**Hand-over after the visit: remote pan/tilt head for broadcast cameras**

The customer rents out camera crews and equipment, runs the heads itself and pays for every repair. It wants a two-axis robotic head, driven over Ethernet, where no operator can stand. With similar customers we expect 150 a year. This is a premium product: price comes after precision and a long life.

**Camera**
- Up to 20 kg, centre of mass 70 to 120 mm above its base. Lens changes shift it up to 60 mm fore or aft.
- The hand grip reaches 90 mm to the right of centre, the viewfinder 130 mm to the left.
- Screws 3/8-16 and 1/4-20, standing 4.5 mm proud. The customer's tripods clamp 38 mm dovetails with 45° flanks, and cameras must move across without refitting.
- Zoom, focus and iris are driven through size 0B push-pull sockets.

**Motion**
- Pan one turn each way, tilt half a turn each way, 180°/s at 90°/s².
- Return to a stored shot within ±0.05°. No more than 45 dB.
- If power fails or the outside stop button is pressed, a camera 10 N m out of balance may sink at 20°/s at most. Crews must still be able to move it by a handle held by two M5 screws 30 mm apart.

**Installation**
- Supply: an outside 12 V, 60 W brick. Power, Ethernet and CAN plugs must lock.
- Support: a central 3/8-16 screw, or four M5 on a 100 mm square. The base must stay within a 190 mm circle.
- Parked level without a camera: at most 410 mm high and 320 mm wide. Mass at most 7.5 kg.
- Dust and dripping water, IP52.

**Repair**
- Their workshop must be able to change a motor, bearing, sensor or circuit board without scrapping the parts around it.

---

**What the camera asks of the axes**

The camera weighs 20 × 9.81 = 196 N, so each 10 mm of imbalance costs 2 N m. I take its radius of gyration as 0.19 m, which gives 0.7 kg m². At 90°/s² (1.57 rad/s²) that needs 1.1 N m. With 10 N m of imbalance, an axis needs about 11 N m.

**Design decisions**

1. **One upright.** A yoke would support the camera on both sides. But the driven side reaches 204 mm from the pan axis and the viewfinder 130 mm the other way. That is 334 mm before a second upright has any thickness, against 320 allowed. I choose an L-shaped arm, open on the viewfinder's side. The tilt plate's face stands 100 mm from the pan axis, 10 mm clear of the hand grip.

2. **Balance by hand, so that the motors stay small.** The shelf has three heights at 20 mm pitch, which put the camera's base 70, 90 or 110 mm below the tilt axis. The height error is then at most 10 mm, or 2 N m. The camera plate slides ±66 mm for fore-and-aft balance.

3. **Tilt height.** With the shelf at the bottom and the plate at the end of its travel, the plate's corner lies 184 mm out and 123 mm down, on a radius of √(184² + 123²) = 221.3 mm. The beam's top is 246.5 mm below the axis, which leaves a finger's 25 mm (ISO 13854) above the beam. An upright 42.5 mm shorter would be lighter, but the plate would pass the beam by 2 mm from the top shelf height, trapping fingers, and strike it from the other two. Long lenses still need tilt limits.

4. **One joint, built twice.**
   - Direct drive needs no gearing, but 15 N m from a bare motor is too heavy here. A planetary gearbox typically has several arcminutes of backlash, and ±0.05° is only three.
   - I use a size 17 strain wave reducer, 80:1, with a frameless 0.25 N m motor: 0.25 × 80 × 0.75 = 15 N m. At the 10 A limit, 0.036 × 10 × 80 × 0.75 gives 21.6 N m, rated as 21, just under the reducer's 22. A reducer that loses less gives up to 28.8, so its permitted peak has to be confirmed.
   - 180°/s is 2,400 rpm at the motor, and 251 rad/s × 0.036 = 9 V leaves room under 12 V.

5. **One crossed roller bearing per axis.** On tilt the camera hangs 120.5 mm from the bearing's middle, a moment of 23.6 N m. On the 52 mm roller circle that is 2 × 23.6 / 0.052 + 196 = 1.1 kN, against a rating of 10.6 kN. A second bearing beyond the camera isn't needed.

6. **A friction shim under the flexspline.** Six M3 screws at about 2.8 kN each, on a 9.5 mm radius with friction of 0.15, hold 24 N m. That is too near the 21 N m peak. A diamond-coated shim raises the grip to an estimated 85 N m.

7. **Measure the output itself.** A 3.5 mm rod brings the output's angle back through the hollow rotor shaft to a 19-bit ring, with steps of 0.0007°. The motor's ring sits under the same reader. A shim on the rod's tip sets the output ring's air gap.

8. **Short the windings instead of adding a brake.** A friction brake would hold the camera, but also lock the handle. Relays short the motor: 0.036² / 0.2 × 80² = 41 N m s/rad, so 10 N m sinks at 0.24 rad/s, or 14°/s.

9. **Electronics in the arm.** Boards in the base would need a slip ring, or leads that twist inside the pan joint, for motor current and signals: wearing parts that the customer pays for. With everything in the arm no internal lead crosses a joint. The price is that the outside leads turn with the head, in a loose 1.5 m loop tied to an eye on the beam, and that the lens leads need slack for tilt.

**Metalwork at 150 a year**

- **Arm:** casting would need patterns and still leave every seat to machine, so I mill 6061-T6. A one-piece arm starts as a 270 × 360 × 132 mm block of 35 kg; beam and upright as separate blocks take about 15.5 kg. Two dowels and four M5 bolts join them. The camera's 22 N m at the seam puts about 240 N on each lower bolt.
- **Arm thickness:** 62 mm, set by the joint. Its highest screw heads pass 0.9 mm under the lid's pocket.
- **Joint parts:** turned, with seats that must run true bored in one chucking. The output shaft is 7075, hard anodised for the seal that runs on it. Rotor shaft and encoder hubs are 303 stainless.
- **Shelf, clamp, tilt plate and camera plate:** milled from flat bar. The jaw opens only 1.2 mm, leaving a 33.8 mm mouth over the 38 mm dovetail, so the plate can't lift out. A sprung pin stops it sliding out.
- **Gaskets and cable comb:** laser-cut foam. The lids squeeze the 1.5 mm gaskets to 1 mm.
- **Bought:** reducers, motors, bearings, seals, encoders, sockets, switches, screws and board components.

**Leads**

Five leads pass from beam to upright through the foam comb. Supply plugs and the braking resistor's plug have different pitches and can't be swapped. The inlet has two signal pins for the outside stop button.

**Assembly and repair**

1. Dowel and bolt the arm; fit the resistor, sockets and switches.
2. Build each joint on the bench: spline, output with its bearing, retainer and seal, then motor, encoder and cover. Run it in.
3. Put each joint into the arm from outside and drive twelve M3 screws from inside.
4. Fit boards, leads and comb; close the lids on their gaskets.
5. Add flange, cradle and camera plate.

For repair, a lid gives access to the boards, and a joint comes out whole. Both encoder rings sit on hubs that unscrew, so the motor can be opened without prising off a bonded ring. Stator and rotor are bonded too, so a new motor comes with its housing and shaft. These and the encoder rings need an adhesive that lets go below the ageing temperature of 6061-T6, so that housing, shaft and hubs can be used again; its hold in a hot motor has to be tested. Crossed roller seats finished to one measured bearing would not fit the next. So they have fixed limits, measured after anodising: the shaft 6 to 14 µm under 40 mm, the housing 0 to 8 µm over 65 mm. The bearings are bought sorted, with bore and outside at most 6 µm under size: each slides in with 0 to 14 µm of play and is then clamped endways.

**Check against the brief**

| Target | Verdict |
|---|---|
| 20 kg camera | Met: the tilt bearing carries 1.1 of 10.6 kN, each M6 shelf screw, at worst with the camera upside down, 196 × 0.1 / (2 × 0.0065) = 1.5 kN of 11.6 kN (class 8.8); proof load to be tested |
| Centre of mass 70–120 mm high, 60 mm shift | Met: within 10 mm in height, ±66 mm travel |
| Grip 90 mm, viewfinder 130 mm | Met: 100 mm to the plate, other side open |
| Pan one turn each way | Met: a full turn winds 0.5 m of the loose 1.5 m lead loop |
| Tilt half a turn each way | Partly met: the plate has it from every shelf height and at any balance, 246.5 − 221.3 = 25 mm clear of the beam. Rigs that reach past 221 mm lose that gap and need their own limits: the user leads each rig to them by the handle and stops 25 mm short of the beam, for fingers; delivered at ±25°. Question to the buyer: must long rigs turn over too? Then the 410 mm height has to grow |
| 180°/s | Partly met: one axis up to 9 N m (28 W / 0.75 + 3.5 W copper loss = 41 of 42 W); slower with more load or both axes loaded. Question to the buyer: accept this, or allow a stronger brick? Inlet and fuse would have to grow with it, and lowering keep today's speed limits, because the shorted motor brakes less at full speed |
| 90°/s² | Partly met: about 11 of 15 N m, but near full speed the supply allows only 9; this waits for the answer on the brick |
| ±0.05°, 45 dB | To be tested; there is no fan |
| Sinking at 20°/s at most | Met by calculation: 14°/s at 10 N m; with hot copper (+80 K) and the reducer's 3 N m of friction, 13°/s |
| Moved by handle, M5 at 30 mm | Holes fitted; hand force to be tested, as the shorted motors resist fast movement |
| 12 V, 60 W, locking plugs, stop button | Met; the controller slows the axes to stay within 5 A |
| Lens control | Three 0B sockets fitted; each lens to be tested |
| Camera screws, dovetail, support | Partly met: screws and support fit, and cameras move across on this head's plate, whose channel clears the stop pin. Plates without a channel strike that pin, 2.7 mm high. To be asked: will every camera get this plate, or must the pin be made to sink? |
| 410 × 320 mm, base in 190 mm | Met: 409.5 × 288 mm, base 168 mm; the height tolerances of flange, joint and arm must add up to less than 0.5 mm |
| 7.5 kg | Met: the pieces add up to an estimated 6.7 kg, to be weighed |
| IP52 | To be tested |
| Workshop repair | Partly met: boards and bearings change alone. Missed for motors and encoder rings, which are bonded and change together with housing, shaft or hub |
| Long life | Not shown: reducer and seal life to be worked out from the crews' duty |
| Premium price | Not costed |

**Glued motors:** the model that follows still has motors and encoder rings bonded for good. That holds up the series until the adhesive is found and tested hot.

**Weak spots still open:** the end stops are in software only, so a fault can drive a rig into the beam. Both joints need mechanical stops, on tilt adjustable to each rig, unless the buyer agrees to do without. Without power a badly balanced camera is slowed, not held, as the brief allows.

design.py (build123d, millimetres) builds the pieces and their assembly, and ends with product, the parts list, where each made piece names the folder of its shop programs. Its other words: bodies: what moves as one, the first standing still; joins: how the copies of a body hold; joints: a tree, each at 0 in the pose drawn; after: joints that move first; holds_by: the pair that keeps a setting, or hand, or load; couples: gears, screws, belts and cables; followers: pushed along until they touch; springs: their two ends; cables: drawn only; order: each copy with the way it comes from, and how far; show: about six seconds of the product at work; stands: false if it is held, hung or bolted down; mounted: what a wall, door or bench holds; comes_out: pulls right out; carries: the load of its use; yearly: how many are made in a year; spec: the ratings, loads, sizes and flows of such a product; aside: pushed off its place meanwhile; drives: what moves each axis; tools: tool points with their payload; unit: two parts of one bought reducer or screw. Part 1 of 3:

FILE: design.py
"""Two-axis robotic pan/tilt head for broadcast cameras of up to 20 kg."""
import math
from functools import cache

from build123d import *

# ---------------------------------------------------------------- skeleton
HEIGHT = 409.5
FLANGE_D, FLANGE_T = 168, 8
COLLAR_D, COLLAR_TOP = 90, 22
HUB_D, HUB_L = 78, 28  # pan neck and tilt hub, each with its blue ring
ARM_T, ARM_W = 62, 132  # section of beam and upright
ARM_CORNER, ARM_EDGE = 20, 2
NOSE = 66  # pan axis to the beam's end
OFFSET = 100  # tilt plate's face to the pan axis
PLATE_T, PLATE_W = 14, 88
TILT_Z = 358.5
ELBOW_R = 28  # inside
BEAM_Z = COLLAR_TOP + HUB_L
SEAM = OFFSET + PLATE_T  # pan axis to the seam between beam and upright
UPRIGHT_X = SEAM + ELBOW_R  # pan axis to the upright's inner face
CROWN = HEIGHT - TILT_Z  # tilt axis to the top
FOOT = TILT_Z - BEAM_Z  # tilt axis to the arm's underside
KNEE = FOOT - ARM_T - ELBOW_R  # tilt axis to where the elbow begins

# ---------------------------------------------------------------- standard sizes
PITCH = {2: 0.4, 2.5: 0.45, 3: 0.5, 4: 0.7, 5: 0.8, 6: 1}  # ISO 261 coarse
CLEAR = {2: 2.4, 2.5: 2.9, 3: 3.4, 4: 4.5, 5: 5.5, 6: 6.6}  # ISO 273 medium
HEAD = {2: 3.8, 2.5: 4.5, 3: 5.5, 4: 7, 5: 8.5, 6: 10}  # ISO 4762
HEX_KEY = {2: 1.5, 2.5: 2, 3: 2.5, 4: 3, 5: 4, 6: 5}
SUNK = 2.24  # ISO 10642 head over thread diameter
QUARTER, QUARTER_PITCH = 6.35, 1.27  # 1/4-20 UNC
THREE_EIGHTHS, THREE_EIGHTHS_PITCH = 9.525, 25.4 / 16  # 3/8-16 UNC
DRILL_POINT = 140
REAM_STOCK, REAM_RUNOUT = 0.2, 0.7
PILOT_PLAY, BOND = 0.03, 0.05  # on the diameter: a slip fit, a bonded seat
PRESS, SLIP = 0.03, 0.02  # a dowel's hole is reamed under size where it stays, over size where it lets go
K5, N6 = 0.005, 0.01  # interference of a ball bearing on its shaft, and in aluminium
REGISTER = 0.01  # play of a pilot that centres the reducer's parts, H6/h6
LEAD, BREAK = 0.5, 0.3  # lead-in chamfer, broken edge


def ring(d, count, start=0):
    """Places on a bolt circle."""
    return [(d / 2 * math.cos(a), d / 2 * math.sin(a)) for a in (math.radians(start + 360 * k / count) for k in range(count))]


def grid(xs, ys):
    return [(x, y) for x in xs for y in ys]


def both(v):
    return -v, v


# ---------------------------------------------------------------- joint cartridge, the same for pan and tilt
# Its z runs from the arm's face into the arm
RING_T = 3  # blue ring
RECESS_D, RECESS = HUB_D + 1, 5  # overlapping gap in flange and tilt plate
OUT_Z = -HUB_L - RECESS  # output face
BODY_D = 64  # pilot in the arm's wall
MOUNT_HOLES, MOUNT_DEPTH = ring(70, 12, 15), 6.4  # M3

ROLLER_D, ROLLER_OD, ROLLER_B = 40, 65, 10  # crossed roller bearing
SHAFT_SEAT, HOUSING_SEAT = ROLLER_D - 0.01, ROLLER_OD + 0.004  # fixed limits, 0.004 each way, for bearings sorted to at most 0.006 under size
ROLLER_PITCH, ROLLER = 52, 3.8
ROLLER_Z = -26.5
ROLLER_TOP = ROLLER_Z + ROLLER_B
SEAL_D, SEAL_OD, SEAL_W = 50, 58, 4  # lip seal
RETAINER_Z, RETAINER_T, RETAINER_LIP = OUT_Z + 0.5, 3.9, 54
HOUSING_Z = RETAINER_Z + RETAINER_T + 0.1  # the gap lets the retainer press the split ring shut
RETAINER_HOLES, RETAINER_DEPTH = ring(71, 8), 7.5  # M2.5
RETAINER_BORE_D, RETAINER_BORE = 5, 2.6

RATIO = 80  # strain wave cup set, size 17
SPLINE_OD, SPLINE_W, SPLINE_PD, SPLINE_HOLE = 60, 6.5, 43.18, 3.5
CUP_L, CUP_BOSS, CUP_BORE, CUP_BOSS_T = 21.4, 27.2, 11, 3.6
WAVE_HUB, WAVE_L, WAVE_BORE = 18.8, 11.1, 8
SPLINE_HOLES = ring(54, 12, 15)  # M3
CUP_HOLES, CUP_DEPTH = ring(19, 6, 30), 7.3  # M3
SPLINE_Z = 9
SPLINE_TOP, CUP_Z, WAVE_TOP = SPLINE_Z + SPLINE_W, SPLINE_Z - CUP_L, SPLINE_Z + WAVE_L
SPLINE_PILOT, LEDGE_TOP, LEDGE_D, ROOM_D = 3, 22, 45, 60.5  # both splines go in from the output end; the wave generator is turned in last, through the ledge

SPIGOT_D, SPIGOT_L = 16, 2  # centres flange and tilt plate
OUT_HOLES, OUT_DEPTH = ring(32, 8, 22.5), 10.8  # M5
CLOCK_R, CLOCK_D, CLOCK_L, CLOCK_IN = 20, 4, 8, 4.5  # dowel in the output face
BOSS_D, CLAMP_RING_D, CLAMP_RING_T = 25, 48, 3
CLAMP_HOLES, CLAMP_DEPTH = ring(34, 8), 5.7  # M3
SEAT_TOP = ROLLER_TOP - 0.1  # the gap lets the clamp ring press the inner ring
SHIM_T = 0.2  # friction shim under the flexspline: 85 N m where bare faces would slip at 24
BOSS_TOP = CUP_Z - SHIM_T
WASHER_Z, WASHER_T = CUP_Z + CUP_BOSS_T, 2
ROD_D, ROD_L, ROD_IN, ROD_THREAD = 3.5, 73, 11, 5.2  # takes the output's angle back to the encoder; M2 in its tip
PILOT_TOP, VENT_D = -7, 1.8  # the rod stands on a flat floor, through which air and spare adhesive leave
ROD_FOOT = PILOT_TOP - ROD_IN
ROD_TOP = ROD_FOOT + ROD_L
ROD_SHIM_D, ROD_SHIM_OD, ROD_SHIM_T = 2.05, 3, 0.5  # picked from 0.1 to 0.9 by the bonded rod's measured height over the motor cap's rim: it sets the output ring's air gap
HUB_FLOOR, HUB_HOLE = ROD_TOP + ROD_SHIM_T, 2.2  # the output ring's hub is screwed down on it

STATOR_OD, STATOR_ID, STACK, WINDING, STATOR_RIM = 50, 35, 8, 4, 1.6  # frameless motor
ROTOR_OD, ROTOR_ID, ROTOR_L, SLOTS, POLES = 33.8, 26, 12, 18, 20
STATOR_Z, WINDING_ROOM = 31, 1
ROTOR_Z = STATOR_Z - (ROTOR_L - STACK) / 2
FRONT_D, FRONT_OD, REAR_D, REAR_OD, BALL_B = 12, 21, 10, 19, 5  # bearings 6801 and 6800
FRONT_Z, REAR_Z = 21.5, 41.5
SPRING_H, SPRING_STRIP, SPRING_TURNS = 1.15, 0.25, 2  # nested wave washer, fitted: it holds the rotor against the thrust of a back-driven reducer
MOTOR_BASE_D, MOTOR_D, MOTOR_STEP, MOTOR_FLOOR, MOTOR_TOP = 63.5, 60, 25, 26, 47.5
MOTOR_Z, WAVE_ROOM_D = SPLINE_TOP + 0.5, 38  # end of the motor's spigot, and its bore
MOTOR_HOLES, SCALLOP_D = ring(57, 4, 30), 5  # M2.5, with a way for the driver down the motor's side
NOTCH_W, NOTCH_Z = 12, 42  # lets the motor's leads out
LEAD_WAY_W, CAP_WAY_R, SEAT_WAY_R = 8, 26, 36  # notches in cap and seat: the leads are bent up through them when the joint goes into the arm
CAP_HOLES, CAP_DEPTH, CAP_T = ring(55, 4, 60), 6.8, 2  # M2.5
CAP_RIM_D, CAP_ROOM_D, CAP_FLOOR, CAP_TOP = 49, 40, 48.5, 54.5
READER_HOLES, READER_DEPTH, READER_T = ring(44.5, 3), 4.1, 1.6  # M2
READER_D, READER_ROOM_D = 48.4, 48.7
SHAFT_BORE, SHAFT_END, SHAFT_TOP, COLLAR_OD = 4, 4, 50.5, 29  # rotor shaft; it ends 0.8 under the output ring's hub
RELIEF_D, RELIEF_L = 5, 24
NUT_PITCH, NUT_T = 0.75, 4
KEY_B, KEY_L, KEY_DEPTH, KEY_Z = 2, 8, 1.2, 15  # DIN 6885

# Each encoder ring lies against a shoulder of a hub that unscrews, so that the joint can be opened
TRACK_TOP, CHIP_T, CHIP_R = 53.5, 0.7, (9.5, 16)  # face of both rings, 0.3 under the chips; opposite chips cancel a ring's run-out
MOTOR_RING, OUTPUT_RING = (26, 37, 50), (6, 24.5, 52)  # bore, outside, underside
RING_SHOULDER, RING_SHOULDER_T = 2, 0.8
REAR_TOP = REAR_Z + BALL_B
HUB_THREAD, HUB_PITCH, HUB_PILOT, HUB_SLEEVE_D = 8, 0.5, 1, 12.8  # the motor ring's hub is the rear bearing's nut
HUB_TOP, HUB_RECESS_D = 51, 12  # its middle is sunk to the shaft's end
SPANNER_HOLES, SPANNER_D = ring(19, 2), 2.5
TIP_D, TIP_OD, TIP_B, TIP_Z = OUTPUT_RING[0], 10, 3, 54.1  # bearing MR106 centres the output ring under the reader
TIP_TOP, READER_TOP = TIP_Z + TIP_B, CAP_TOP + READER_T
COVER_D, COVER_Z, COVER_TOP, COVER_HUB_D, COVER_HUB_Z, COVER_LIP_D = 52, 53, 57.9, 12, 54.7, 8.5
COVER_BORE_D, OUTLET_X, OUTLET_SIZE = 4.2, -16, (6, 12, 2.6)  # the screws' heads are sunk to the bearing's top; the reader's lead leaves by a notch

# ---------------------------------------------------------------- beam and upright, each in its joint's frame
WALL, FLOOR = 3, 3.5
LID_INSET, LID_T, LID_GAP = 3, 4, 0.15
LID_SCREW_INSET, LID_DEPTH = 17, 7.3  # M5
LIP_INSET, LIP_Z = 6.5, 48  # the ledge under a lid
LID_BOSS_R, POCKET_R, CAVITY_R = 6.5, 8.5, 25.5
LID_Z = ARM_T - LID_T
GASKET_T, GASKET_GROOVE, GASKET_GROOVE_W = 1.5, 1, 3  # it runs inside the lid's screws
LID_SKIN, LID_BAND, LID_PAD = 2, 10, 30
BEAM_LID = (-SEAM, NOSE)  # the stretch that each lid closes
UPRIGHT_LID = (-237.5, CROWN)
POST_D, POST_Z, POST_DEPTH = 8, 8, 5.2  # carry the boards, M3
BOARD_HOLES, BOARD_T = grid(both(20), both(28)), 1.6
DRIVE_X, CONTROLLER_X, STANDOFF_L = -70, -145, 15
UPPER_Z = POST_Z + BOARD_T + STANDOFF_L
SEAM_Y = 57  # bolts and dowels stand in the solid corners of the beam
SEAM_BOLTS, SEAM_DEPTH = grid(both(SEAM_Y), (15, 49)), 10.8  # M5: across, and above the arm's underside
SEAM_GRIP, SEAM_BORE_D = 35.5, 10  # they are driven from the back of the elbow
SEAM_DOWELS, SEAM_DOWEL_D, SEAM_DOWEL_L = grid(both(SEAM_Y), (32,)), 5, 12
WINDOW_W, WINDOW_Z, WINDOW_R = 48, (22, 53), 6.5  # cable way through the seam
LANES = {"bus": (-18, 3.2), "logic": (-8, 3), "tilt": (3, 3.2), "ethernet": (10, 3.6), "can": (18, 3)}  # place and diameter of each lead in it
LANE_Z, COMB_T, COMB_SLIT, COMB_SQUEEZE, COMB_GRIP = 46, 6, 0.8, 1, 0.4  # a foam comb holds them off its edges
ELBOW_WALL, ELBOW_POCKET_W, ELBOW_POCKET_R = 4, 98, 6.5
ELBOW_STEPS = ((6, 22), (11, 36), (19, 49), (24, 55), (30, 60))  # floor's height above the underside, and depth from the seam
THROAT_D, THROAT_W, THROAT_X = 63, 56, -222  # opens the upright into the elbow
SOCKET_Z, SOCKET_PITCH, SOCKET_X = 40.5, 18.5, -16
LENS_SOCKETS = [SOCKET_X + k * SOCKET_PITCH for k in (1, 0, -1)]
SPOT_D, SPOT_DEPTH, SOCKET_THREAD = 15, 1.5, 9  # push-pull socket size 0B, M9 x 0.6
LAMP_X, LAMP_Z, LAMP_D, LAMP_BEVEL = 23.5, 11.5, 4, 1
JACK_THREAD = 6  # camcorder remote, on the rear
REAR_Z_LEVEL = 30  # sockets and buttons on the beam's rear
REAR = {"can": (-68, 10), "ethernet": (-42, 16), "inlet": (-15, 16), "power": (9, 12), "disarm": (29, 12)}  # place and thread
PANEL_PLAY, SOCKET_PLAY = 0.2, 0.1
TIE_X, TIE_L, TIE_W, TIE_BAR = REAR["ethernet"][0], 10, 2, 3  # an eye round the lower edge under the sockets: the outside leads are tied to it, so that no pull reaches a plug
SINK_X, RESISTOR_AT, RESISTOR_DEPTH = 37, (45, 12), 5.8  # the braking resistor is screwed to the thick floor of the nose, M3
RESISTOR_SIZE, RESISTOR_HOLE, RESISTOR_PINS, RESISTOR_PIN_L = (15.8, 20.7, 5), 5.3, both(5.08), 8  # TO-247

# ---------------------------------------------------------------- base
FLANGE_EDGE, FLANGE_HOLES, FLANGE_HOLE_D = 2, grid(both(50), both(50)), 5.5
BASE_BORE_D, BASE_BORE = 10, 6  # counterbores underneath
BASE_POCKET, BASE_POCKET_DEPTH = (48, 80), 12
DRAINS, DRAIN_D, GUTTER_W, GUTTER = grid([0], both(35)), 3, 4, 1.5  # let drips out of the recess and away to the rear
LEVEL_X, LEVEL_D, LEVEL_T, LEVEL_PLAY = -63, 15, 6, 0.2

# ---------------------------------------------------------------- cradle
PLATE_UP, PLATE_DOWN, PLATE_CORNER, PLATE_EDGE, HEEL_R, TOE_R = 50, 158, 20, 2, 12, 3
BADGE_D, BADGE_T, BADGE_BEVEL, BADGE_PLAY = 50, 2.5, 2, 0.3
SHELF_DROP, SHELF_PITCH, SHELF_STEPS = 95, 20, 3  # tilt axis to the shelf in its top position
SHELF_SPAN, SHELF_SCREW, SHELF_DOWEL = 65, 6.5, 15.5  # across, and below the shelf's top
SHELF_DOWEL_D, SHELF_DOWEL_L, SHELF_DEPTH = 4, 12, 10.6
SHELF_BORE_D, SHELF_BORE = 11, 7  # behind the plate
HANDLE_HOLES, INSERT_D, INSERT_L = (-50, -80), 6, 10  # M5 wire inserts for the handle
BACK_POCKET, BACK_POCKET_W, BACK_POCKET_DEPTH = (-140, -48), 44, 8
SHELF_L, SHELF_TIP_W, SHELF_ROOT, SHELF_T, SHELF_TIP_R = 122, 80, 22, 12, 3
WAIST, SLOPE, SLOPE_R, ROOT_BEVEL, SHELF_EDGE = (39, 60), (13, 42), 20, 4, 0.6
THIN_X = 46  # the lower edge is bevelled from here to the tip; along the slope it is only broken
SHELF_POCKETS, SHELF_RIM, SHELF_RIB, SHELF_POCKET_R = ((16, 78, 4), (83, 117, 6)), 5, 5, 4.5  # from, to, floor
CLAMP_SCREWS = grid((-10, 8), both(18))  # M5
CLAMP_L, CLAMP_BACK, CLAMP_FLOOR, CLAMP_TOP, CLAMP_R = 80, -25.5, 12, 16.5, 3
RAIL_W, RAIL_L, RAIL_T, RAIL_LAND, RAIL_FLANK, RAIL_R = 38, 236, 13, 0.8, 3, 3  # Arca-Swiss dovetail, 45 degree flanks
LIP_X = RAIL_W / 2 - RAIL_FLANK + 0.3
GROOVE_Z, GROOVE_X, TONGUE_X, TONGUE_PLAY = (4, 8.5), 13, 13.5, 0.1  # the greased tongue keeps the jaw from cocking
JAW_X, JAW_R, JAW_EDGE, JAW_LIFT = (20.5, 27), 4, 1, 0.5
STUD_Z, STUD_L, STUD_IN, STUD_RUNOUT = 6.5, 60, 16, 1.6  # M6, A4-80, threaded to the head
RELEASE_Y, RELEASE_D, RELEASE_L, RELEASE_PLAY, RELEASE_STROKE = 27, 7, 37, 0.2, 6.5  # the button carries the stop pin, and guides the jaw
RELEASE_Z, RELEASE_SEAT = sum(GROOVE_Z) / 2, -21  # its inner end lies on the clamp's middle, the spring behind it
RELEASE_SPRING_D, RELEASE_WIRE, RELEASE_COILS, RELEASE_FREE = 6, 0.6, 12, 28  # 4 N at rest, 8 N pressed
SPRING_Y, SPRING_D, SPRING_WIRE, SPRING_SEAT, SPRING_PLAY = 9.5, 4, 0.5, -2.5, 0.3  # open the jaw
SPRING_COILS, SPRING_FREE = 14, 22
SLEEVE_D, SLEEVE_L, KNOB_D, KNOB_L, KNOB_BLEND, KNOB_EDGE = 10.5, 27, 21.5, 15.5, 3, 1.2
KNOB_BORE_D, KNOB_THREAD, KNOB_TRAVEL = 12, 14, 1.2  # the camera plate is slid in from an end; wide open, the jaws still hold it down on the stop pin
FLUTES, FLUTE_D, FLUTE_DEPTH = 36, 3, 0.2
CHANNEL_W, CHANNEL = 30, 3
RAIL_HOLES, RAIL_HOLE_DEPTH = grid(both(11.5), range(-105, 106, 35)), 6  # 1/4-20 UNC
RAIL_SLOT, SLOT_W, KEYHOLE_D = (10, 104), 6.6, 10
NECK_SLOT_W, NECK_SLOT_Y, NECK_PLAY = 4.8, 19, 0.3  # a web keeps the necked camera screws, which are wound in through threads at the slots' ends
STOP_X, STOP_PIN_D, STOP_PIN_L, STOP_PIN_UP = 11, 4, 12, 2.7  # keeps the camera plate in the clamp
BALANCE, LAST_LUG = 66, 95  # the camera plate's travel each way from the middle; at its ends the plate clears the beam by 25 all round, from every shelf height
LUGS = ((RELEASE_Y + BALANCE + STOP_PIN_D / 2, 1), (RELEASE_Y - BALANCE - STOP_PIN_D / 2, -1), (-LAST_LUG, -1))  # square face, and the way its ramp runs out
LUG_X, LUG_ANGLE, LUG_R = 7.5, 20, 3  # going in, a ramp pushes the pin aside; each side of the channel has a set, so the plate fits either way round
CAMERA_SCREWS, CAMERA_SCREW_IN, CAMERA_SOCKET = (-RAIL_SLOT[0], NECK_SLOT_Y), 4.5, 5.5  # ISO 1222: 3/8 in one slot's round end and 1/4 at the end of the other
CAMERA_HEAD_D, CAMERA_HEAD_T, CAMERA_HEAD_PLAY, DRIVER_SLOT = 14, 2, 0.5, (1.6, 1.2)
WEB_TOP = RAIL_T - CAMERA_SCREW_IN  # a screw that is undone sinks flush, and its head still passes over the clamp's flat bed
HEAD_SLOT_W, HEAD_SLOT = CAMERA_HEAD_D + CAMERA_HEAD_PLAY, CAMERA_HEAD_T + CAMERA_SCREW_IN + CAMERA_HEAD_PLAY
RAIL_Y = 58  # the camera plate is slid back to balance the camera
SHELF_Z = TILT_Z - SHELF_DROP
RAIL_Z = SHELF_Z + CLAMP_FLOOR
CAMERA_Z = RAIL_Z + RAIL_T

# ---------------------------------------------------------------- boards and their plugs
DRIVE_SIZE, INPUT_SIZE, LENS_SIZE, CONTROLLER_SIZE, BOARD_R, BOARD_HOLE = (60, 84), (60, 64), (50, 64), (72, 84), 3, 3.2
PLUG = {"PH": (2, 3.9, 4.5, 8), "VH": (3.96, 3.9, 8.5, 16.5), "NV": (5, 5, 8.5, 17.5)}  # JST pitch, length over the pins, depth, mated height
POWER_SERIES = ("VH", "NV")  # 10 A; only the braking resistor has an NV plug, so that its lead fits no supply header, and no supply lead the chopper
DRIVE_PLUGS = {"supply": ("VH", 2, -8, 36.5), "motor": ("VH", 3, 9, 36.5), "bus": ("PH", 7, -19.5, -37.5), "hall": ("PH", 6, -2.5, -37.5), "encoder": ("PH", 8, 16, -37.5)}
INPUT_PLUGS = {"inlet": ("VH", 2, 7, 25.5), "pan": ("VH", 2, -7, -2), "tilt": ("VH", 2, 17, 3), "resistor": ("NV", 2, -2, -25.5),
               "logic": ("PH", 5, 18, -8), "power": ("PH", 2, 22, -15.5), "disarm": ("PH", 2, 9, -27), "stop": ("PH", 2, 22, 16)}
CONTROLLER_PLUGS = {"ethernet": ("PH", 4, 0, 37.5), "can": ("PH", 4, -16, 37.5), "lens": ("PH", 8, 22, 37.5), "supply": ("PH", 5, -2, -37.5), "pan": ("PH", 7, -18, -37.5), "tilt": ("PH", 7, 22, -37.5)}
LENS_PLUGS = {"link": ("PH", 8, -3, 27.5), "remote": ("PH", 2, 18, 17), "motors": ("PH", 6, -6, -27.5), "fujinon": ("PH", 6, 13, -17), "canon": ("PH", 6, 13, -8), "lamp": ("PH", 2, 9, -27.5)}
PIN_OFFSET, PIN_HOLE, PIN_SIDE, PIN_L = 0.55, 1.7, 1.14, 3.2  # JST VH and NV
PAD_SIZE, PAD_AT = (28, 16), (0, 16)  # thermal pad under each bridge

LOW, HIGH = (Align.CENTER, Align.CENTER, Align.MIN), (Align.CENTER, Align.CENTER, Align.MAX)


# ================================================================ features
def section(*corners):
    """Half section for a revolve about z, from corners (diameter, z) or (diameter, z, chamfer); a negative chamfer is a radius."""
    with BuildSketch() as half:
        Polygon(*[(c[0] / 2, c[1]) for c in corners], align=None)
        for d, z, size in (c for c in corners if len(c) == 3):
            corner = half.vertices().sort_by_distance((d / 2, z, 0))[0]
            chamfer(corner, size) if size > 0 else fillet(corner, -size)
    return Plane.XZ * half.sketch


def at(places, z, down=True):
    """Hole mouths on a level; the holes run down from it, or up."""
    return Locations(*[Location((x, y, z), (0 if down else 180, 0, 0)) for x, y in places])


def facing(places, normal):
    """Hole mouths on a face that looks along normal."""
    return Locations(*[Plane(origin=p, z_dir=normal).location for p in places])


@cache
def drilling(d, depth, core, past):
    """The room of a blind hole: d to its depth, then the drill's core and point."""
    point = core / 2 / math.tan(math.radians(DRILL_POINT / 2))
    steps = [(d, -depth), (core, -depth)] if past else []
    with BuildPart() as room:
        revolve(section((0, 0), (d, 0), *steps, (core, -depth - past), (0, -depth - past - point)), Axis.Z)
    return room.part


def runout(pitch):
    return math.ceil(15 * pitch + 0.5) / 10


def tapped(d, depth, pitch=None):
    pitch = pitch or PITCH[d]
    add(drilling(d, depth, d - pitch, runout(pitch)), mode=Mode.SUBTRACT)


def reamed(d, depth):
    add(drilling(d, depth, d - REAM_STOCK, REAM_RUNOUT), mode=Mode.SUBTRACT)


def drilled(d, depth):
    add(drilling(d, depth, d, 0), mode=Mode.SUBTRACT)


def bored(d, depth):
    Cylinder(d / 2, depth, align=HIGH, mode=Mode.SUBTRACT)


def countersunk(d, depth):
    bored(CLEAR[d], depth)
    Cone(0, SUNK * d / 2, SUNK * d / 2, align=HIGH, mode=Mode.SUBTRACT)


def spot_faced():
    """The recess round a socket, with its rim broken."""
    bored(SPOT_D, SPOT_DEPTH)
    Cone(SPOT_D / 2, SPOT_D / 2 + BREAK, BREAK, align=HIGH, mode=Mode.SUBTRACT)


def panel(x0, x1, width, radius, z=0):
    """A rectangle with round corners, on the middle line."""
    with BuildSketch(Plane.XY.offset(z)) as outline:
        with Locations(((x0 + x1) / 2, 0)):
            RectangleRounded(x1 - x0, width, radius)
    return outline.sketch


def lid_outline(stretch, inset, z):
    return panel(stretch[0] + inset, stretch[1] - inset, ARM_W - 2 * inset, ARM_CORNER - inset, z)


def lid_screws(stretch):
    return grid((stretch[0] + LID_SCREW_INSET, stretch[1] - LID_SCREW_INSET), both(ARM_W / 2 - LID_SCREW_INSET))


def opening(stretch, inset, z):
    """What lies inside a lid's ledge and its four screw bosses; a smaller inset grows that outline all round."""
    radius, boss = POCKET_R + LIP_INSET - inset, LID_BOSS_R - LIP_INSET + inset
    middle, length, notch = sum(stretch) / 2, stretch[1] - stretch[0], LID_SCREW_INSET + boss
    with BuildSketch(Plane.XY.offset(z)) as outline:
        with Locations((middle, 0)):
            Rectangle(length - 2 * inset, ARM_W - 2 * notch)
            Rectangle(length - 2 * notch, ARM_W - 2 * inset)
        on_boss = lambda v: abs(v.X - middle) < length / 2 - notch + 0.1 and abs(v.Y) < ARM_W / 2 - notch + 0.1
        fillet(outline.vertices().filter_by(on_boss, reverse=True), radius)
        fillet(outline.vertices().filter_by(on_boss), boss)
    return outline.sketch


def posts(x):
    return [(x + u, v) for u, v in BOARD_HOLES]


def cavity(stretch):
    """From and to of the undercut room: the end toward the elbow keeps the ledge's thickness."""
    return stretch[0] + LIP_INSET, stretch[1] - WALL


def hollow(stretch, board_posts):
    """The inside of beam and upright: lid rebate, pocket, undercut walls, board posts and the joint's seat."""
    extrude(lid_outline(stretch, LID_INSET, LID_Z), LID_T, mode=Mode.SUBTRACT)
    extrude(opening(stretch, LIP_INSET, FLOOR), ARM_T, mode=Mode.SUBTRACT)
    extrude(panel(*cavity(stretch), ARM_W - 2 * WALL, CAVITY_R, POST_Z), LIP_Z - POST_Z, mode=Mode.SUBTRACT)
    with at(board_posts, POST_Z):
        Cylinder(POST_D / 2, POST_Z - FLOOR, align=HIGH)
        tapped(3, POST_DEPTH)
    with at(lid_screws(stretch), LID_Z):
        tapped(5, LID_DEPTH)
    revolve(section((0, 0), (BODY_D + 2 * LEAD, 0), (BODY_D, LEAD), (BODY_D, FLOOR), (0, FLOOR)), Axis.Z, mode=Mode.SUBTRACT)
    with BuildSketch() as ways:
        SlotOverall(2 * SEAT_WAY_R, LEAD_WAY_W)
    extrude(ways.sketch, FLOOR, mode=Mode.SUBTRACT)
    with at(MOUNT_HOLES, FLOOR):
        bored(CLEAR[3], FLOOR)


def lid_pocket(stretch):
    notch = LID_SCREW_INSET + LID_BOSS_R + 1
    return panel(stretch[0] + notch, stretch[1] - notch, ARM_W - 2 * (LIP_INSET + LID_BAND), POCKET_R, LID_Z)


def gasket_groove(stretch):
    """It leaves a pad in each corner, which the screw draws down on its boss."""
    radius = LID_BOSS_R - GASKET_GROOVE_W
    inset = LID_SCREW_INSET + radius - LID_PAD / 2
    with BuildSketch(Plane.XY.offset(LID_Z)) as pads:
        with Locations(*grid((stretch[0] + inset, stretch[1] - inset), both(ARM_W / 2 - inset))):
            RectangleRounded(LID_PAD, LID_PAD, radius)
    return lid_outline(stretch, 0, LID_Z) - opening(stretch, LIP_INSET, LID_Z) - pads.sketch


def lid_underside(stretch):
    """Gasket groove, the pocket over the encoder and the four countersinks."""
    extrude(gasket_groove(stretch), GASKET_GROOVE, dir=(0, 0, 1), mode=Mode.SUBTRACT)
    extrude(lid_pocket(stretch), LID_T - LID_SKIN, mode=Mode.SUBTRACT)
    with at(lid_screws(stretch), ARM_T):
        countersunk(5, LID_T)


# ================================================================ base
def make_base_flange():
    floor = COLLAR_TOP - RECESS
    with BuildPart() as flange:
        revolve(section((THREE_EIGHTHS, 0), (FLANGE_D, 0, LEAD), (FLANGE_D, FLANGE_T, -FLANGE_EDGE), (COLLAR_D, FLANGE_T, -FLANGE_EDGE), (COLLAR_D, COLLAR_TOP, -FLANGE_EDGE),
                        (RECESS_D, COLLAR_TOP, LEAD), (RECESS_D, floor), (SPIGOT_D, floor, LEAD), (SPIGOT_D, floor - SPIGOT_L - 1), (THREE_EIGHTHS, floor - SPIGOT_L - 1)), Axis.Z)  # 3/8-16 UNC for a tripod half ball
        with BuildSketch():
            Circle(BASE_POCKET[1] / 2)
            Circle(BASE_POCKET[0] / 2, mode=Mode.SUBTRACT)
        extrude(amount=BASE_POCKET_DEPTH, mode=Mode.SUBTRACT)
        with Locations((0, DRAINS[1][1], 0)):
            Box(GUTTER_W, FLANGE_D / 2, GUTTER, align=(Align.CENTER, Align.MIN, Align.MIN), mode=Mode.SUBTRACT)
        with at(DRAINS, floor):
            bored(DRAIN_D, floor - BASE_POCKET_DEPTH)
        with at(FLANGE_HOLES, FLANGE_T):
            bored(FLANGE_HOLE_D, FLANGE_T)
        with at(OUT_HOLES, 0, down=False):
            bored(CLEAR[5], floor)
            bored(BASE_BORE_D, BASE_BORE)
        with at([(0, CLOCK_R)], floor):
            reamed(CLOCK_D + SLIP, CLOCK_L / 2)
        with at([(LEVEL_X, 0)], FLANGE_T):
            bored(LEVEL_D + LEVEL_PLAY, LEVEL_T)
    return flange.part


def make_bubble_level():
    with BuildPart() as level:
        revolve(section((0, 0), (LEVEL_D, 0, BREAK), (LEVEL_D, LEVEL_T, BREAK), (7, LEVEL_T), (6.5, LEVEL_T - 0.3), (6, LEVEL_T), (0, LEVEL_T)), Axis.Z)
    return level.part


# ================================================================ joint cartridge
def make_joint_housing():
    seat = SPLINE_TOP - SPLINE_PILOT
    with BuildPart() as housing:
        revolve(section((HOUSING_SEAT, HOUSING_Z, LEAD), (HUB_D, HOUSING_Z, BREAK), (HUB_D, -RING_T, BREAK), (BODY_D - PILOT_PLAY, -RING_T), (BODY_D - PILOT_PLAY, LEDGE_TOP, LEAD), (LEDGE_D, LEDGE_TOP, LEAD),
                        (LEDGE_D, SPLINE_TOP, BREAK), (SPLINE_OD, SPLINE_TOP), (SPLINE_OD, seat), (ROOM_D, seat - LEAD), (ROOM_D, ROLLER_TOP), (HOUSING_SEAT, ROLLER_TOP)), Axis.Z)
        with at(MOUNT_HOLES, -RING_T):
            tapped(3, MOUNT_DEPTH)
        with at(RETAINER_HOLES, HOUSING_Z, down=False):
            tapped(2.5, RETAINER_DEPTH)
        with at(SPLINE_HOLES, LEDGE_TOP):
            bored(3, LEDGE_TOP - SPLINE_TOP)  # M3 through
        with at(MOTOR_HOLES, LEDGE_TOP):
            bored(2.5, LEDGE_TOP - SPLINE_TOP)  # M2.5 through
    return housing.part


def make_blue_ring():
    with BuildPart() as trim:
        revolve(section((BODY_D + 0.05, -RING_T, LEAD), (HUB_D, -RING_T, BREAK), (HUB_D, 0, BREAK), (BODY_D + 0.05, 0, BREAK)), Axis.Z)
        with at(MOUNT_HOLES, 0):
            bored(CLEAR[3], RING_T)
    return trim.part


def make_bearing_retainer():
    face, seat = RETAINER_Z + RETAINER_T, RETAINER_Z + SEAL_W
    with BuildPart() as retainer:
        revolve(section((SEAL_OD, RETAINER_Z, LEAD), (HUB_D, RETAINER_Z, BREAK), (HUB_D, face, BREAK), (ROLLER_OD - PILOT_PLAY, face), (ROLLER_OD - PILOT_PLAY, ROLLER_Z, BREAK),
                        (RETAINER_LIP, ROLLER_Z, BREAK), (RETAINER_LIP, seat), (SEAL_OD, seat)), Axis.Z)
        with at(RETAINER_HOLES, RETAINER_Z, down=False):
            bored(CLEAR[2.5], RETAINER_T)
            bored(RETAINER_BORE_D, RETAINER_BORE)
    return retainer.part


def make_output_shaft():
    spigot, pilot = SPIGOT_D - PILOT_PLAY, CUP_BORE - REGISTER
    with BuildPart() as shaft:
        revolve(section((0, OUT_Z - SPIGOT_L), (spigot, OUT_Z - SPIGOT_L, LEAD), (spigot, OUT_Z), (SEAL_D, OUT_Z, LEAD), (SEAL_D, ROLLER_Z, BREAK), (SHAFT_SEAT, ROLLER_Z), (SHAFT_SEAT, SEAT_TOP, LEAD),
                        (BOSS_D, SEAT_TOP), (BOSS_D, BOSS_TOP, BREAK), (pilot, BOSS_TOP), (pilot, PILOT_TOP, LEAD), (0, PILOT_TOP)), Axis.Z)
        with at(OUT_HOLES, OUT_Z, down=False):
            tapped(5, OUT_DEPTH)
        with at([(0, CLOCK_R)], OUT_Z, down=False):
            reamed(CLOCK_D - PRESS, CLOCK_IN)
        with at(CLAMP_HOLES, SEAT_TOP):
            tapped(3, CLAMP_DEPTH)
        with at(CUP_HOLES, BOSS_TOP):
            tapped(3, CUP_DEPTH)
        with at([(0, 0)], PILOT_TOP):
            bored(ROD_D + SLIP, ROD_IN - BREAK / 2)  # the step that the reamer leaves lies within the rod's chamfer
            bored(ROD_D + SLIP - REAM_STOCK, ROD_IN)
            bored(VENT_D, PILOT_TOP - OUT_Z + SPIGOT_L)
    return shaft.part


def make_clamp_ring():
    top = ROLLER_TOP + CLAMP_RING_T
    with BuildPart() as clamp:
        revolve(section((BOSS_D + 0.1, ROLLER_TOP, LEAD), (CLAMP_RING_D, ROLLER_TOP, BREAK), (CLAMP_RING_D, top, BREAK), (BOSS_D + 0.1, top, BREAK)), Axis.Z)
        with at(CLAMP_HOLES, top):
            countersunk(3, CLAMP_RING_T)
    return clamp.part


def make_cup_washer():
    top = WASHER_Z + WASHER_T
    with BuildPart() as washer:
        revolve(section((CUP_BORE + 0.1, WASHER_Z, BREAK), (CUP_BOSS, WASHER_Z, BREAK), (CUP_BOSS, top, BREAK), (CUP_BORE + 0.1, top, BREAK)), Axis.Z)
        with at(CUP_HOLES, top):
            bored(CLEAR[3], WASHER_T)
    return washer.part


def make_friction_shim():
    with BuildPart() as shim:
        with BuildSketch():
            Circle(CUP_BOSS / 2)
            Circle(CUP_BORE / 2 + 0.1, mode=Mode.SUBTRACT)
            with Locations(*CUP_HOLES):
                Circle(SPLINE_HOLE / 2, mode=Mode.SUBTRACT)
        extrude(amount=SHIM_T)
    return shim.part


def make_motor_housing():
    spigot, bond, shoulder, seat = LEDGE_D - REGISTER, STATOR_OD + BOND, STATOR_OD - 2 * (STATOR_RIM - WINDING_ROOM), FRONT_OD - N6
    with BuildPart() as housing:
        revolve(section((WAVE_ROOM_D, MOTOR_Z, BREAK), (spigot, MOTOR_Z, LEAD), (spigot, LEDGE_TOP), (MOTOR_BASE_D, LEDGE_TOP, BREAK), (MOTOR_BASE_D, MOTOR_STEP, BREAK), (MOTOR_D, MOTOR_STEP), (MOTOR_D, MOTOR_TOP, BREAK),
                        (bond, MOTOR_TOP, LEAD), (bond, STATOR_Z), (shoulder, STATOR_Z), (shoulder, MOTOR_FLOOR), (seat, MOTOR_FLOOR, BREAK), (seat, FRONT_Z), (FRONT_OD - 3, FRONT_Z), (FRONT_OD - 3, WAVE_TOP + 0.4),
                        (WAVE_ROOM_D, WAVE_TOP + 0.4)), Axis.Z)
        with at(MOTOR_HOLES, MOTOR_TOP):
            bored(SCALLOP_D, MOTOR_TOP - MOTOR_STEP)
            bored(CLEAR[2.5], MOTOR_TOP - LEDGE_TOP)
        with at(CAP_HOLES, MOTOR_TOP):
            tapped(2.5, CAP_DEPTH)
        with Locations((0, 0, NOTCH_Z)):
            Box(MOTOR_BASE_D, NOTCH_W, MOTOR_TOP - NOTCH_Z, align=LOW, mode=Mode.SUBTRACT)
    return housing.part


def make_motor_cap():
    pilot_d, seat_d = STATOR_OD + BOND - REGISTER, REAR_OD + REGISTER
    pilot, seat, top = MOTOR_TOP - 1.5, REAR_TOP + SPRING_H, MOTOR_TOP + CAP_T
    with BuildPart() as cap:
        revolve(section((seat_d, REAR_Z, BREAK), (REAR_OD + 6, REAR_Z, BREAK), (REAR_OD + 6, pilot), (pilot_d, pilot, BREAK), (pilot_d, MOTOR_TOP), (MOTOR_D, MOTOR_TOP, BREAK), (MOTOR_D, top, BREAK),
                        (CAP_RIM_D, top), (CAP_RIM_D, CAP_TOP, BREAK), (CAP_ROOM_D, CAP_TOP, BREAK), (CAP_ROOM_D, CAP_FLOOR), (REAR_OD - 4, CAP_FLOOR), (REAR_OD - 4, seat), (seat_d, seat)), Axis.Z)
        with BuildSketch(Plane.XY.offset(top)):
            with Locations(*ring(2 * (CAP_WAY_R + LEAD_WAY_W), 2)):
                SlotOverall(2 * LEAD_WAY_W, LEAD_WAY_W)
        extrude(amount=-CAP_T, mode=Mode.SUBTRACT)
        with at(MOTOR_HOLES, top):
            bored(SCALLOP_D, CAP_T)
        with at(CAP_HOLES, top):
            bored(CLEAR[2.5], CAP_T)
        with at(READER_HOLES, CAP_TOP):
            tapped(2, READER_DEPTH)
    return cap.part


def make_rotor_shaft():
    bond, front, rear = ROTOR_ID - 0.03, FRONT_D + K5, REAR_D + K5
    with BuildPart() as shaft:
        revolve(section((SHAFT_BORE, SHAFT_END), (WAVE_BORE, SHAFT_END, LEAD), (WAVE_BORE, WAVE_TOP), (front, WAVE_TOP, BREAK), (front, FRONT_Z + BALL_B), (FRONT_D + 2.5, FRONT_Z + BALL_B), (FRONT_D + 2.5, ROTOR_Z - 1.5),
                        (COLLAR_OD, ROTOR_Z - 1.5, BREAK), (COLLAR_OD, ROTOR_Z, BREAK), (bond, ROTOR_Z), (bond, ROTOR_Z + ROTOR_L - 2, LEAD), (REAR_D + 2.5, ROTOR_Z + ROTOR_L - 2), (REAR_D + 2.5, REAR_Z), (rear, REAR_Z),
                        (rear, REAR_TOP + HUB_PILOT, BREAK), (HUB_THREAD, REAR_TOP + HUB_PILOT), (HUB_THREAD, SHAFT_TOP, BREAK), (SHAFT_BORE, SHAFT_TOP)), Axis.Z)  # M8 x 0.75 at the lower end, M8 x 0.5 at the upper
        with BuildSketch(Plane.XZ.offset(-WAVE_BORE / 2)):
            with Locations((0, KEY_Z)):
                SlotOverall(KEY_L, KEY_B, rotation=90)
        extrude(amount=KEY_DEPTH, mode=Mode.SUBTRACT)
        with at([(0, 0)], SHAFT_TOP):
            drilled(RELIEF_D, RELIEF_L)
    return shaft.part


def make_motor_ring_hub():
    (bore, _, shoulder), pilot, thread = MOTOR_RING, REAR_D + K5 + SLIP, REAR_TOP + HUB_PILOT + 2 * HUB_PITCH
    rim, under = bore + 2 * RING_SHOULDER, shoulder - RING_SHOULDER_T
    with BuildPart() as hub:
        revolve(section((pilot, REAR_TOP, BREAK), (HUB_SLEEVE_D, REAR_TOP), (HUB_SLEEVE_D, under), (rim, under), (rim, shoulder), (bore, shoulder), (bore, HUB_TOP, BREAK),
                        (HUB_RECESS_D, HUB_TOP), (HUB_RECESS_D, SHAFT_TOP), (HUB_THREAD, SHAFT_TOP), (HUB_THREAD, thread), (pilot, thread)), Axis.Z)  # M8 x 0.5
        with at(SPANNER_HOLES, HUB_TOP):
            bored(SPANNER_D, HUB_TOP - under)
    return hub.part


def make_encoder_rod():
    with BuildPart() as rod:
        revolve(section((0, ROD_FOOT), (ROD_D, ROD_FOOT, BREAK), (ROD_D, ROD_TOP, BREAK), (0, ROD_TOP)), Axis.Z)
        with at([(0, 0)], ROD_TOP):
            tapped(2, ROD_THREAD)
    return rod.part


def make_rod_shim():
    with BuildPart() as shim:
        revolve(section((ROD_SHIM_D, 0), (ROD_SHIM_OD, 0), (ROD_SHIM_OD, ROD_SHIM_T), (ROD_SHIM_D, ROD_SHIM_T)), Axis.Z)
    return shim.part


def make_output_ring_hub():
    shoulder, bore, journal = OUTPUT_RING[2], ROD_D + REGISTER, TIP_D - K5
    rim, under = TIP_D + 2 * RING_SHOULDER, shoulder - RING_SHOULDER_T + 0.1
    with BuildPart() as hub:
        revolve(section((bore, under, BREAK), (rim, under), (rim, shoulder), (journal, shoulder), (journal, TIP_TOP, BREAK), (HUB_HOLE, TIP_TOP), (HUB_HOLE, HUB_FLOOR),
                        (bore - REAM_STOCK, HUB_FLOOR), (bore - REAM_STOCK, HUB_FLOOR - BREAK / 2), (bore, HUB_FLOOR - BREAK / 2)), Axis.Z)
    return hub.part


def make_encoder_cover():
    skirt, seat = CAP_RIM_D + PILOT_PLAY, TIP_OD - N6
    with BuildPart() as cover:
        revolve(section((skirt, COVER_Z, BREAK), (COVER_D, COVER_Z, BREAK), (COVER_D, COVER_TOP, BREAK), (COVER_LIP_D, COVER_TOP), (COVER_LIP_D, TIP_TOP), (seat, TIP_TOP), (seat, COVER_HUB_Z, BREAK),
                        (COVER_HUB_D, COVER_HUB_Z), (COVER_HUB_D, READER_TOP), (READER_ROOM_D, READER_TOP), (READER_ROOM_D, COVER_HUB_Z), (skirt, COVER_HUB_Z)), Axis.Z)
        extrude(outlet_notch(), COVER_TOP - READER_TOP, mode=Mode.SUBTRACT)
        with at(READER_HOLES, COVER_TOP):
            bored(CLEAR[2], COVER_TOP - READER_TOP)
            bored(COVER_BORE_D, COVER_TOP - TIP_TOP)
    return cover.part


def outlet_notch():
    return panel(-COVER_D, OUTLET_X + OUTLET_SIZE[0], OUTLET_SIZE[1] + 2, 2.5, READER_TOP)


def make_circular_spline():
    with BuildPart() as spline:  # the fine teeth are smooth faces
        revolve(section((1.002 * SPLINE_PD, 0), (SPLINE_OD, 0, 0.6), (SPLINE_OD, SPLINE_W, 0.6), (1.002 * SPLINE_PD, SPLINE_W)), Axis.Z)
        with at(SPLINE_HOLES, SPLINE_W):
            bored(SPLINE_HOLE, SPLINE_W)
    return spline.part


def make_flexspline():
    d, t, low = 0.993 * SPLINE_PD, 0.5, -CUP_L
    with BuildPart() as cup:
        revolve(section((CUP_BORE, low), (CUP_BOSS, low), (CUP_BOSS, low + t / 2), (d - t, low + t / 2, -2), (d - t, -t), (d, 0), (d, SPLINE_W), (d - 3 * t, SPLINE_W),
                        (d - 3 * t, low + 1.5 * t, -1.5), (CUP_BOSS, low + 1.5 * t), (CUP_BOSS, low + CUP_BOSS_T), (CUP_BORE, low + CUP_BOSS_T)), Axis.Z)
        with at(CUP_HOLES, low + CUP_BOSS_T):
            bored(SPLINE_HOLE, CUP_BOSS_T)
    return cup.part


def make_wave_generator():
    d, top, race, ball = 0.95 * SPLINE_PD, SPLINE_W - 0.3, 0.82 * SPLINE_PD, 3
    with BuildPart() as wave:
        revolve(section((WAVE_BORE, 0), (d, 0, BREAK), (d, top), (race + 2.4, top), (race + 2.4, top / 2), (race - 2.4, top / 2), (race - 2.4, top), (WAVE_HUB, top), (WAVE_HUB, WAVE_L), (WAVE_BORE, WAVE_L)), Axis.Z)
        with at(ring(race, 23), top / 2):
            Cylinder(ball / 2, ball)  # balls in their cage
        with Locations((0, WAVE_BORE / 2, 0)):
            Box(KEY_B, 2, WAVE_L, align=LOW, mode=Mode.SUBTRACT)
    return wave.part


def make_roller_outer_ring():
    p, h, c = ROLLER_PITCH + 0.5, ROLLER * 0.707, ROLLER_B / 2
    with BuildPart() as outer:
        revolve(section((p, 0), (ROLLER_OD, 0, LEAD), (ROLLER_OD, ROLLER_B, LEAD), (p, ROLLER_B), (p, c + h), (p + 2 * h, c), (p, c - h)), Axis.Z)
    return outer.part


def make_roller_inner_ring():
    p, h, c = ROLLER_PITCH, ROLLER * 0.707, ROLLER_B / 2
    with BuildPart() as inner:  # the row of rollers is a ridge
        revolve(section((ROLLER_D, 0, LEAD), (p - 0.5, 0), (p - 0.5, c - h), (p, c - h), (p + 2 * h, c), (p, c + h), (p - 0.5, c + h), (p - 0.5, ROLLER_B), (ROLLER_D, ROLLER_B, LEAD)), Axis.Z)
    return inner.part


def make_lip_seal():
    d, od, w = SEAL_D, SEAL_OD, SEAL_W
    with BuildPart() as seal:
        revolve(section((d + 1.8, 0), (od, 0, 0.4), (od, w, 0.4), (od - 2.2, w), (od - 2.2, 1.1), (d + 2.6, 1.1), (d + 2.6, w - 0.2), (d + 1.8, w - 0.2), (d, w - 1.1), (d + 1.6, 1.1)), Axis.Z)
    return seal.part


def make_stator_stack():
    with BuildPart() as stack:
        revolve(section((STATOR_ID, 0), (STATOR_OD, 0), (STATOR_OD, STACK), (STATOR_ID, STACK)), Axis.Z)
        with PolarLocations(STATOR_ID / 2, SLOTS):
            Box(2.4, 1.2, STACK, align=LOW, mode=Mode.SUBTRACT)
    return stack.part


def make_stator_windings():
    outer, inner = STATOR_OD - 2 * STATOR_RIM, STATOR_ID + 2.6
    with BuildPart() as windings:
        for root, tip in ((0, -WINDING), (STACK, STACK + WINDING)):
            revolve(section((inner, root), (outer, root), (outer, tip, 1.2), (inner, tip, 1.2)), Axis.Z)
            with Locations((0, 0, tip)), PolarLocations((outer + inner) / 4, SLOTS, 10):
                Box(7, 0.8, 1.5 * WINDING, mode=Mode.SUBTRACT)
    return windings.part


def make_hall_board():
    top = STACK + WINDING
    with BuildPart() as board:
        revolve(Rot(Z=-60) * section((STATOR_ID + 0.8, top), (STATOR_OD - 4, top), (STATOR_OD - 4, top + 1.2), (STATOR_ID + 0.8, top + 1.2)), Axis.Z, 120)
        with Locations((0, 0, STACK + 0.2)), PolarLocations(STATOR_ID / 2 + 0.65, 3, -12, 36):
            Box(1, 2.8, WINDING + 0.6, align=LOW)
    return board.part


def make_rotor():
    with BuildPart() as rotor:
        revolve(section((ROTOR_ID, 0), (ROTOR_OD, 0), (ROTOR_OD, ROTOR_L), (ROTOR_ID, ROTOR_L)), Axis.Z)
        with PolarLocations(ROTOR_OD / 2, POLES):
            Box(4.3, 0.5, ROTOR_L, align=LOW, mode=Mode.SUBTRACT)
    return rotor.part


def raceway(d, b):
    return [(d, 0.3 * b), (d - 0.2 * b, 0.4 * b), (d - 0.2 * b, 0.6 * b), (d, 0.7 * b)]


def make_bearing_inner(d, od, b=BALL_B):
    t, edge = round(0.32 * (od - d), 1), 0.06 * b
    with BuildPart() as inner:
        revolve(section((d, 0, edge), (d + t, 0), *raceway(d + t, b), (d + t, b), (d, b, edge)), Axis.Z)
    return inner.part


def make_bearing_outer(d, od, b=BALL_B):
    t, edge = round(0.32 * (od - d), 1), 0.06 * b
    bore = d + t + 0.04
    with BuildPart() as outer:  # with its balls and seals
        revolve(section((bore, edge), (od - t, edge), (od - t, 0), (od, 0, edge), (od, b, edge), (od - t, b), (od - t, b - edge), (bore, b - edge), *raceway(bore, b)[::-1]), Axis.Z)
    return outer.part

def make_wave_washer():
    t = SPRING_TURNS * SPRING_STRIP  # its turns lie in one another, drawn as one
    rise = (SPRING_H - t) / 2
    rims = [Edge.make_spline([(x, y, rise + rise * math.cos(3 * math.atan2(y, x))) for x, y in ring(d, 36)], periodic=True) for d in (15.3, 18.6)]
    with BuildPart() as washer:
        extrude(Face.make_surface_from_curves(*rims), amount=t, dir=(0, 0, 1))
    return washer.part


def make_key():
    with BuildPart() as key:
        with BuildSketch():
            SlotOverall(KEY_L, KEY_B)
        extrude(amount=KEY_B)
    return key.part


def make_encoder_ring(bore, outside, underside):
    with BuildPart() as track:
        revolve(section((bore + SLIP, underside), (outside, underside), (outside, TRACK_TOP), (bore + SLIP, TRACK_TOP)), Axis.Z)
    return track.part


def make_encoder_reader():
    with BuildPart() as reader:
        revolve(section((COVER_HUB_D + BOND, CAP_TOP), (READER_D, CAP_TOP), (READER_D, READER_TOP), (COVER_HUB_D + BOND, READER_TOP)), Axis.Z)
        with at([place for r in CHIP_R for place in ring(2 * r, 2, 90)], CAP_TOP):
            Box(5, 5, CHIP_T, align=HIGH)  # two chips over each ring
        with Locations((OUTLET_X, 0, READER_TOP)):
            Box(*OUTLET_SIZE, align=LOW)
        with at(READER_HOLES, READER_TOP):
            bored(CLEAR[2], READER_T)
    return reader.part


# ================================================================ arm
def seam_window():
    with BuildSketch(Plane.YZ.offset(-SEAM)) as window:
        with Locations((0, sum(WINDOW_Z) / 2)):
            RectangleRounded(WINDOW_W, WINDOW_Z[1] - WINDOW_Z[0], WINDOW_R)
    return window.sketch


def thin_floor():
    """The beam's floor, short of the nose."""
    return panel(-2 * SEAM, SINK_X, ARM_W - 2 * LIP_INSET, POCKET_R, FLOOR)


def make_beam():
    with BuildPart() as beam:
        with BuildSketch() as plan:
            with Locations(((NOSE - SEAM) / 2, 0)):
                Rectangle(NOSE + SEAM, ARM_W)
            fillet(plan.vertices().group_by(Axis.X)[-1], ARM_CORNER)
        extrude(amount=ARM_T)
        fillet([e for e in beam.edges().filter_by(Plane.XY) if e.center().X > 1 - SEAM], ARM_EDGE)
        chamfer(beam.faces().sort_by(Axis.X)[0].edges(), BREAK)  # the seam line
        hollow(BEAM_LID, posts(DRIVE_X))
        extrude(lid_outline(BEAM_LID, LIP_INSET, FLOOR) - thin_floor(), POST_Z - FLOOR, dir=(0, 0, 1))
        with at([RESISTOR_AT], POST_Z):
            tapped(3, RESISTOR_DEPTH)
        with facing([(-SEAM, y, z) for y, z in SEAM_BOLTS], (-1, 0, 0)):
            tapped(5, SEAM_DEPTH)
        with facing([(-SEAM, y, z) for y, z in SEAM_DOWELS], (-1, 0, 0)):
            reamed(SEAM_DOWEL_D + SLIP, SEAM_DOWEL_L / 2 + 0.5)
        extrude(seam_window(), LIP_INSET, mode=Mode.SUBTRACT)
        for x, thread in REAR.values():
            with facing([(x, ARM_W / 2, REAR_Z_LEVEL)], (0, 1, 0)):
                bored(thread + PANEL_PLAY, WALL)
        for mouth in (Plane(origin=(TIE_X, ARM_W / 2 - TIE_BAR - TIE_W / 2, 0), x_dir=(1, 0, 0), z_dir=(0, 0, 1)), Plane(origin=(TIE_X, ARM_W / 2, TIE_BAR + TIE_W / 2), x_dir=(1, 0, 0), z_dir=(0, -1, 0))):
            with BuildSketch(mouth):
                SlotOverall(TIE_L, TIE_W)
            extrude(amount=TIE_BAR + TIE_W, mode=Mode.SUBTRACT)
    return beam.part


def make_beam_lid():
    with BuildPart() as lid:
        extrude(lid_outline(BEAM_LID, LID_INSET + LID_GAP, LID_Z), LID_T)
        chamfer(lid.faces().sort_by(Axis.Z)[-1].edges(), BREAK)
        lid_underside(BEAM_LID)
    return lid.part


def upright_side():
    """The upright and its elbow, seen from the front."""
    centre = (-KNEE, -ELBOW_R)
    with BuildSketch() as side:
        with BuildLine():
            Polyline((-KNEE, 0), (CROWN, 0), (CROWN, ARM_T), (-KNEE, ARM_T))
            CenterArc(centre, ELBOW_R + ARM_T, 90, 90)
            Line((-FOOT, -ELBOW_R), (ARM_T - FOOT, -ELBOW_R))
            CenterArc(centre, ELBOW_R, 90, 90)
        make_face()
    return Plane.XZ * side.sketch


def elbow_pocket(low):
    """The pocket in the elbow's end, from a floor up, between the bolts."""
    return panel(low - FOOT, ARM_T - ELBOW_WALL - FOOT, ELBOW_POCKET_W, ELBOW_POCKET_R, -ELBOW_R)


def back_level(x):
    """The upright's back, which falls away round the elbow."""
    return math.sqrt((ELBOW_R + ARM_T) ** 2 - min(x + KNEE, 0) ** 2) - ELBOW_R


def cover_rim(part, inset):
    """The upper edges of the upright's cover, or of its rebate."""
    outline = lid_outline(UPRIGHT_LID, inset, 0).wire()
    on_rim = lambda p: p.Z > LID_Z + 1 and outline.distance_to((p.X, p.Y, 0)) < 0.01
    return [e for e in part.edges() if all(on_rim(e @ t) for t in (0, 0.5, 1))]


def make_upright():
    with BuildPart() as upright:
        extrude(upright_side(), ARM_W / 2, both=True)
        fillet(upright.edges().filter_by(Axis.Z).group_by(Axis.X)[-1], ARM_CORNER)
        across = lambda e: abs(e.center().Y) < 1 and e.center().X < CROWN - 1
        fillet([e for e in upright.edges().filter_by(Axis.Z, reverse=True) if not across(e) and e.center().Z > 1 - ELBOW_R], ARM_EDGE)
        chamfer(upright.faces().sort_by(Axis.Z)[0].edges(), BREAK)  # the seam line
        hollow(UPRIGHT_LID, posts(DRIVE_X) + posts(CONTROLLER_X))
        chamfer(cover_rim(upright, LID_INSET), BREAK)
        for low, depth in ELBOW_STEPS:
            extrude(elbow_pocket(low), depth, dir=(0, 0, 1), mode=Mode.SUBTRACT)
        with BuildSketch(Plane.XY.offset(POST_Z)):
            with Locations((THROAT_X, 0)):
                SlotCenterToCenter(THROAT_W, THROAT_D, rotation=90)
        extrude(amount=LIP_Z - POST_Z, mode=Mode.SUBTRACT)
        with at([(z - FOOT, y) for y, z in SEAM_BOLTS], ARM_T):
            bored(CLEAR[5], ARM_T + ELBOW_R)
            bored(SEAM_BORE_D, ARM_T + ELBOW_R - SEAM_GRIP)
        elbow_back = upright.faces().filter_by(GeomType.CYLINDER).sort_by(SortBy.AREA)[-1]
        chamfer(elbow_back.inner_wires().edges(), LEAD)  # the seats of the seam bolts run out at a sharp angle
        with at([(z - FOOT, y) for y, z in SEAM_DOWELS], -ELBOW_R, down=False):
            reamed(SEAM_DOWEL_D - PRESS, SEAM_DOWEL_L / 2)
        with facing([(x, -ARM_W / 2, SOCKET_Z) for x in LENS_SOCKETS], (0, -1, 0)):
            spot_faced()
            bored(SOCKET_THREAD + SOCKET_PLAY, WALL)
        with facing([(LAMP_X, -ARM_W / 2, LAMP_Z)], (0, -1, 0)):
            bored(LAMP_D, WALL + 1)
            Cone(0, LAMP_D / 2 + LAMP_BEVEL, LAMP_D / 2 + LAMP_BEVEL, align=HIGH, mode=Mode.SUBTRACT)
        with facing([(SOCKET_X, ARM_W / 2, SOCKET_Z)], (0, 1, 0)):
            spot_faced()
            bored(JACK_THREAD + PANEL_PLAY, WALL)
    return upright.part


def make_upright_cover():
    with BuildPart() as cover:
        extrude(lid_outline(UPRIGHT_LID, LID_INSET + LID_GAP, LID_Z), LID_T)
        extrude(upright_side(), ARM_W / 2, both=True, mode=Mode.INTERSECT)  # its lower end follows the elbow
        chamfer(cover_rim(cover, LID_INSET + LID_GAP), BREAK)
        lid_underside(UPRIGHT_LID)
    return cover.part


def make_gasket(stretch):  # drawn free; the lid squeezes it by a third
    with BuildPart() as gasket:
        extrude(opening(stretch, LIP_INSET - GASKET_GROOVE_W + LID_GAP, 0), GASKET_T)
        extrude(opening(stretch, LIP_INSET - LID_GAP, 0), GASKET_T, mode=Mode.SUBTRACT)
    return gasket.part


def make_cable_comb():  # drawn free; the window squeezes it, and it grips the leads
    with BuildPart() as comb:
        with BuildSketch():
            with Locations((0, sum(WINDOW_Z) / 2)):
                RectangleRounded(WINDOW_W + COMB_SQUEEZE, WINDOW_Z[1] - WINDOW_Z[0] + COMB_SQUEEZE, WINDOW_R + COMB_SQUEEZE / 2)
            for y, d in LANES.values():
                with Locations((y, LANE_Z)):
                    Circle((d - COMB_GRIP) / 2, mode=Mode.SUBTRACT)
                    Rectangle(COMB_SLIT, ARM_T, align=(Align.CENTER, Align.MIN), mode=Mode.SUBTRACT)
        extrude(amount=COMB_T)
    return comb.part


def make_beam_gasket():
    return make_gasket(BEAM_LID)


def make_upright_gasket():
    return make_gasket(UPRIGHT_LID)


# ================================================================ cradle
def shelf_holes(below, steps=SHELF_STEPS):
    return grid(both(SHELF_SPAN / 2), [-SHELF_DROP - below - k * SHELF_PITCH for k in range(steps)])


PLATE_BOLTS = [(y, x) for x, y in OUT_HOLES]
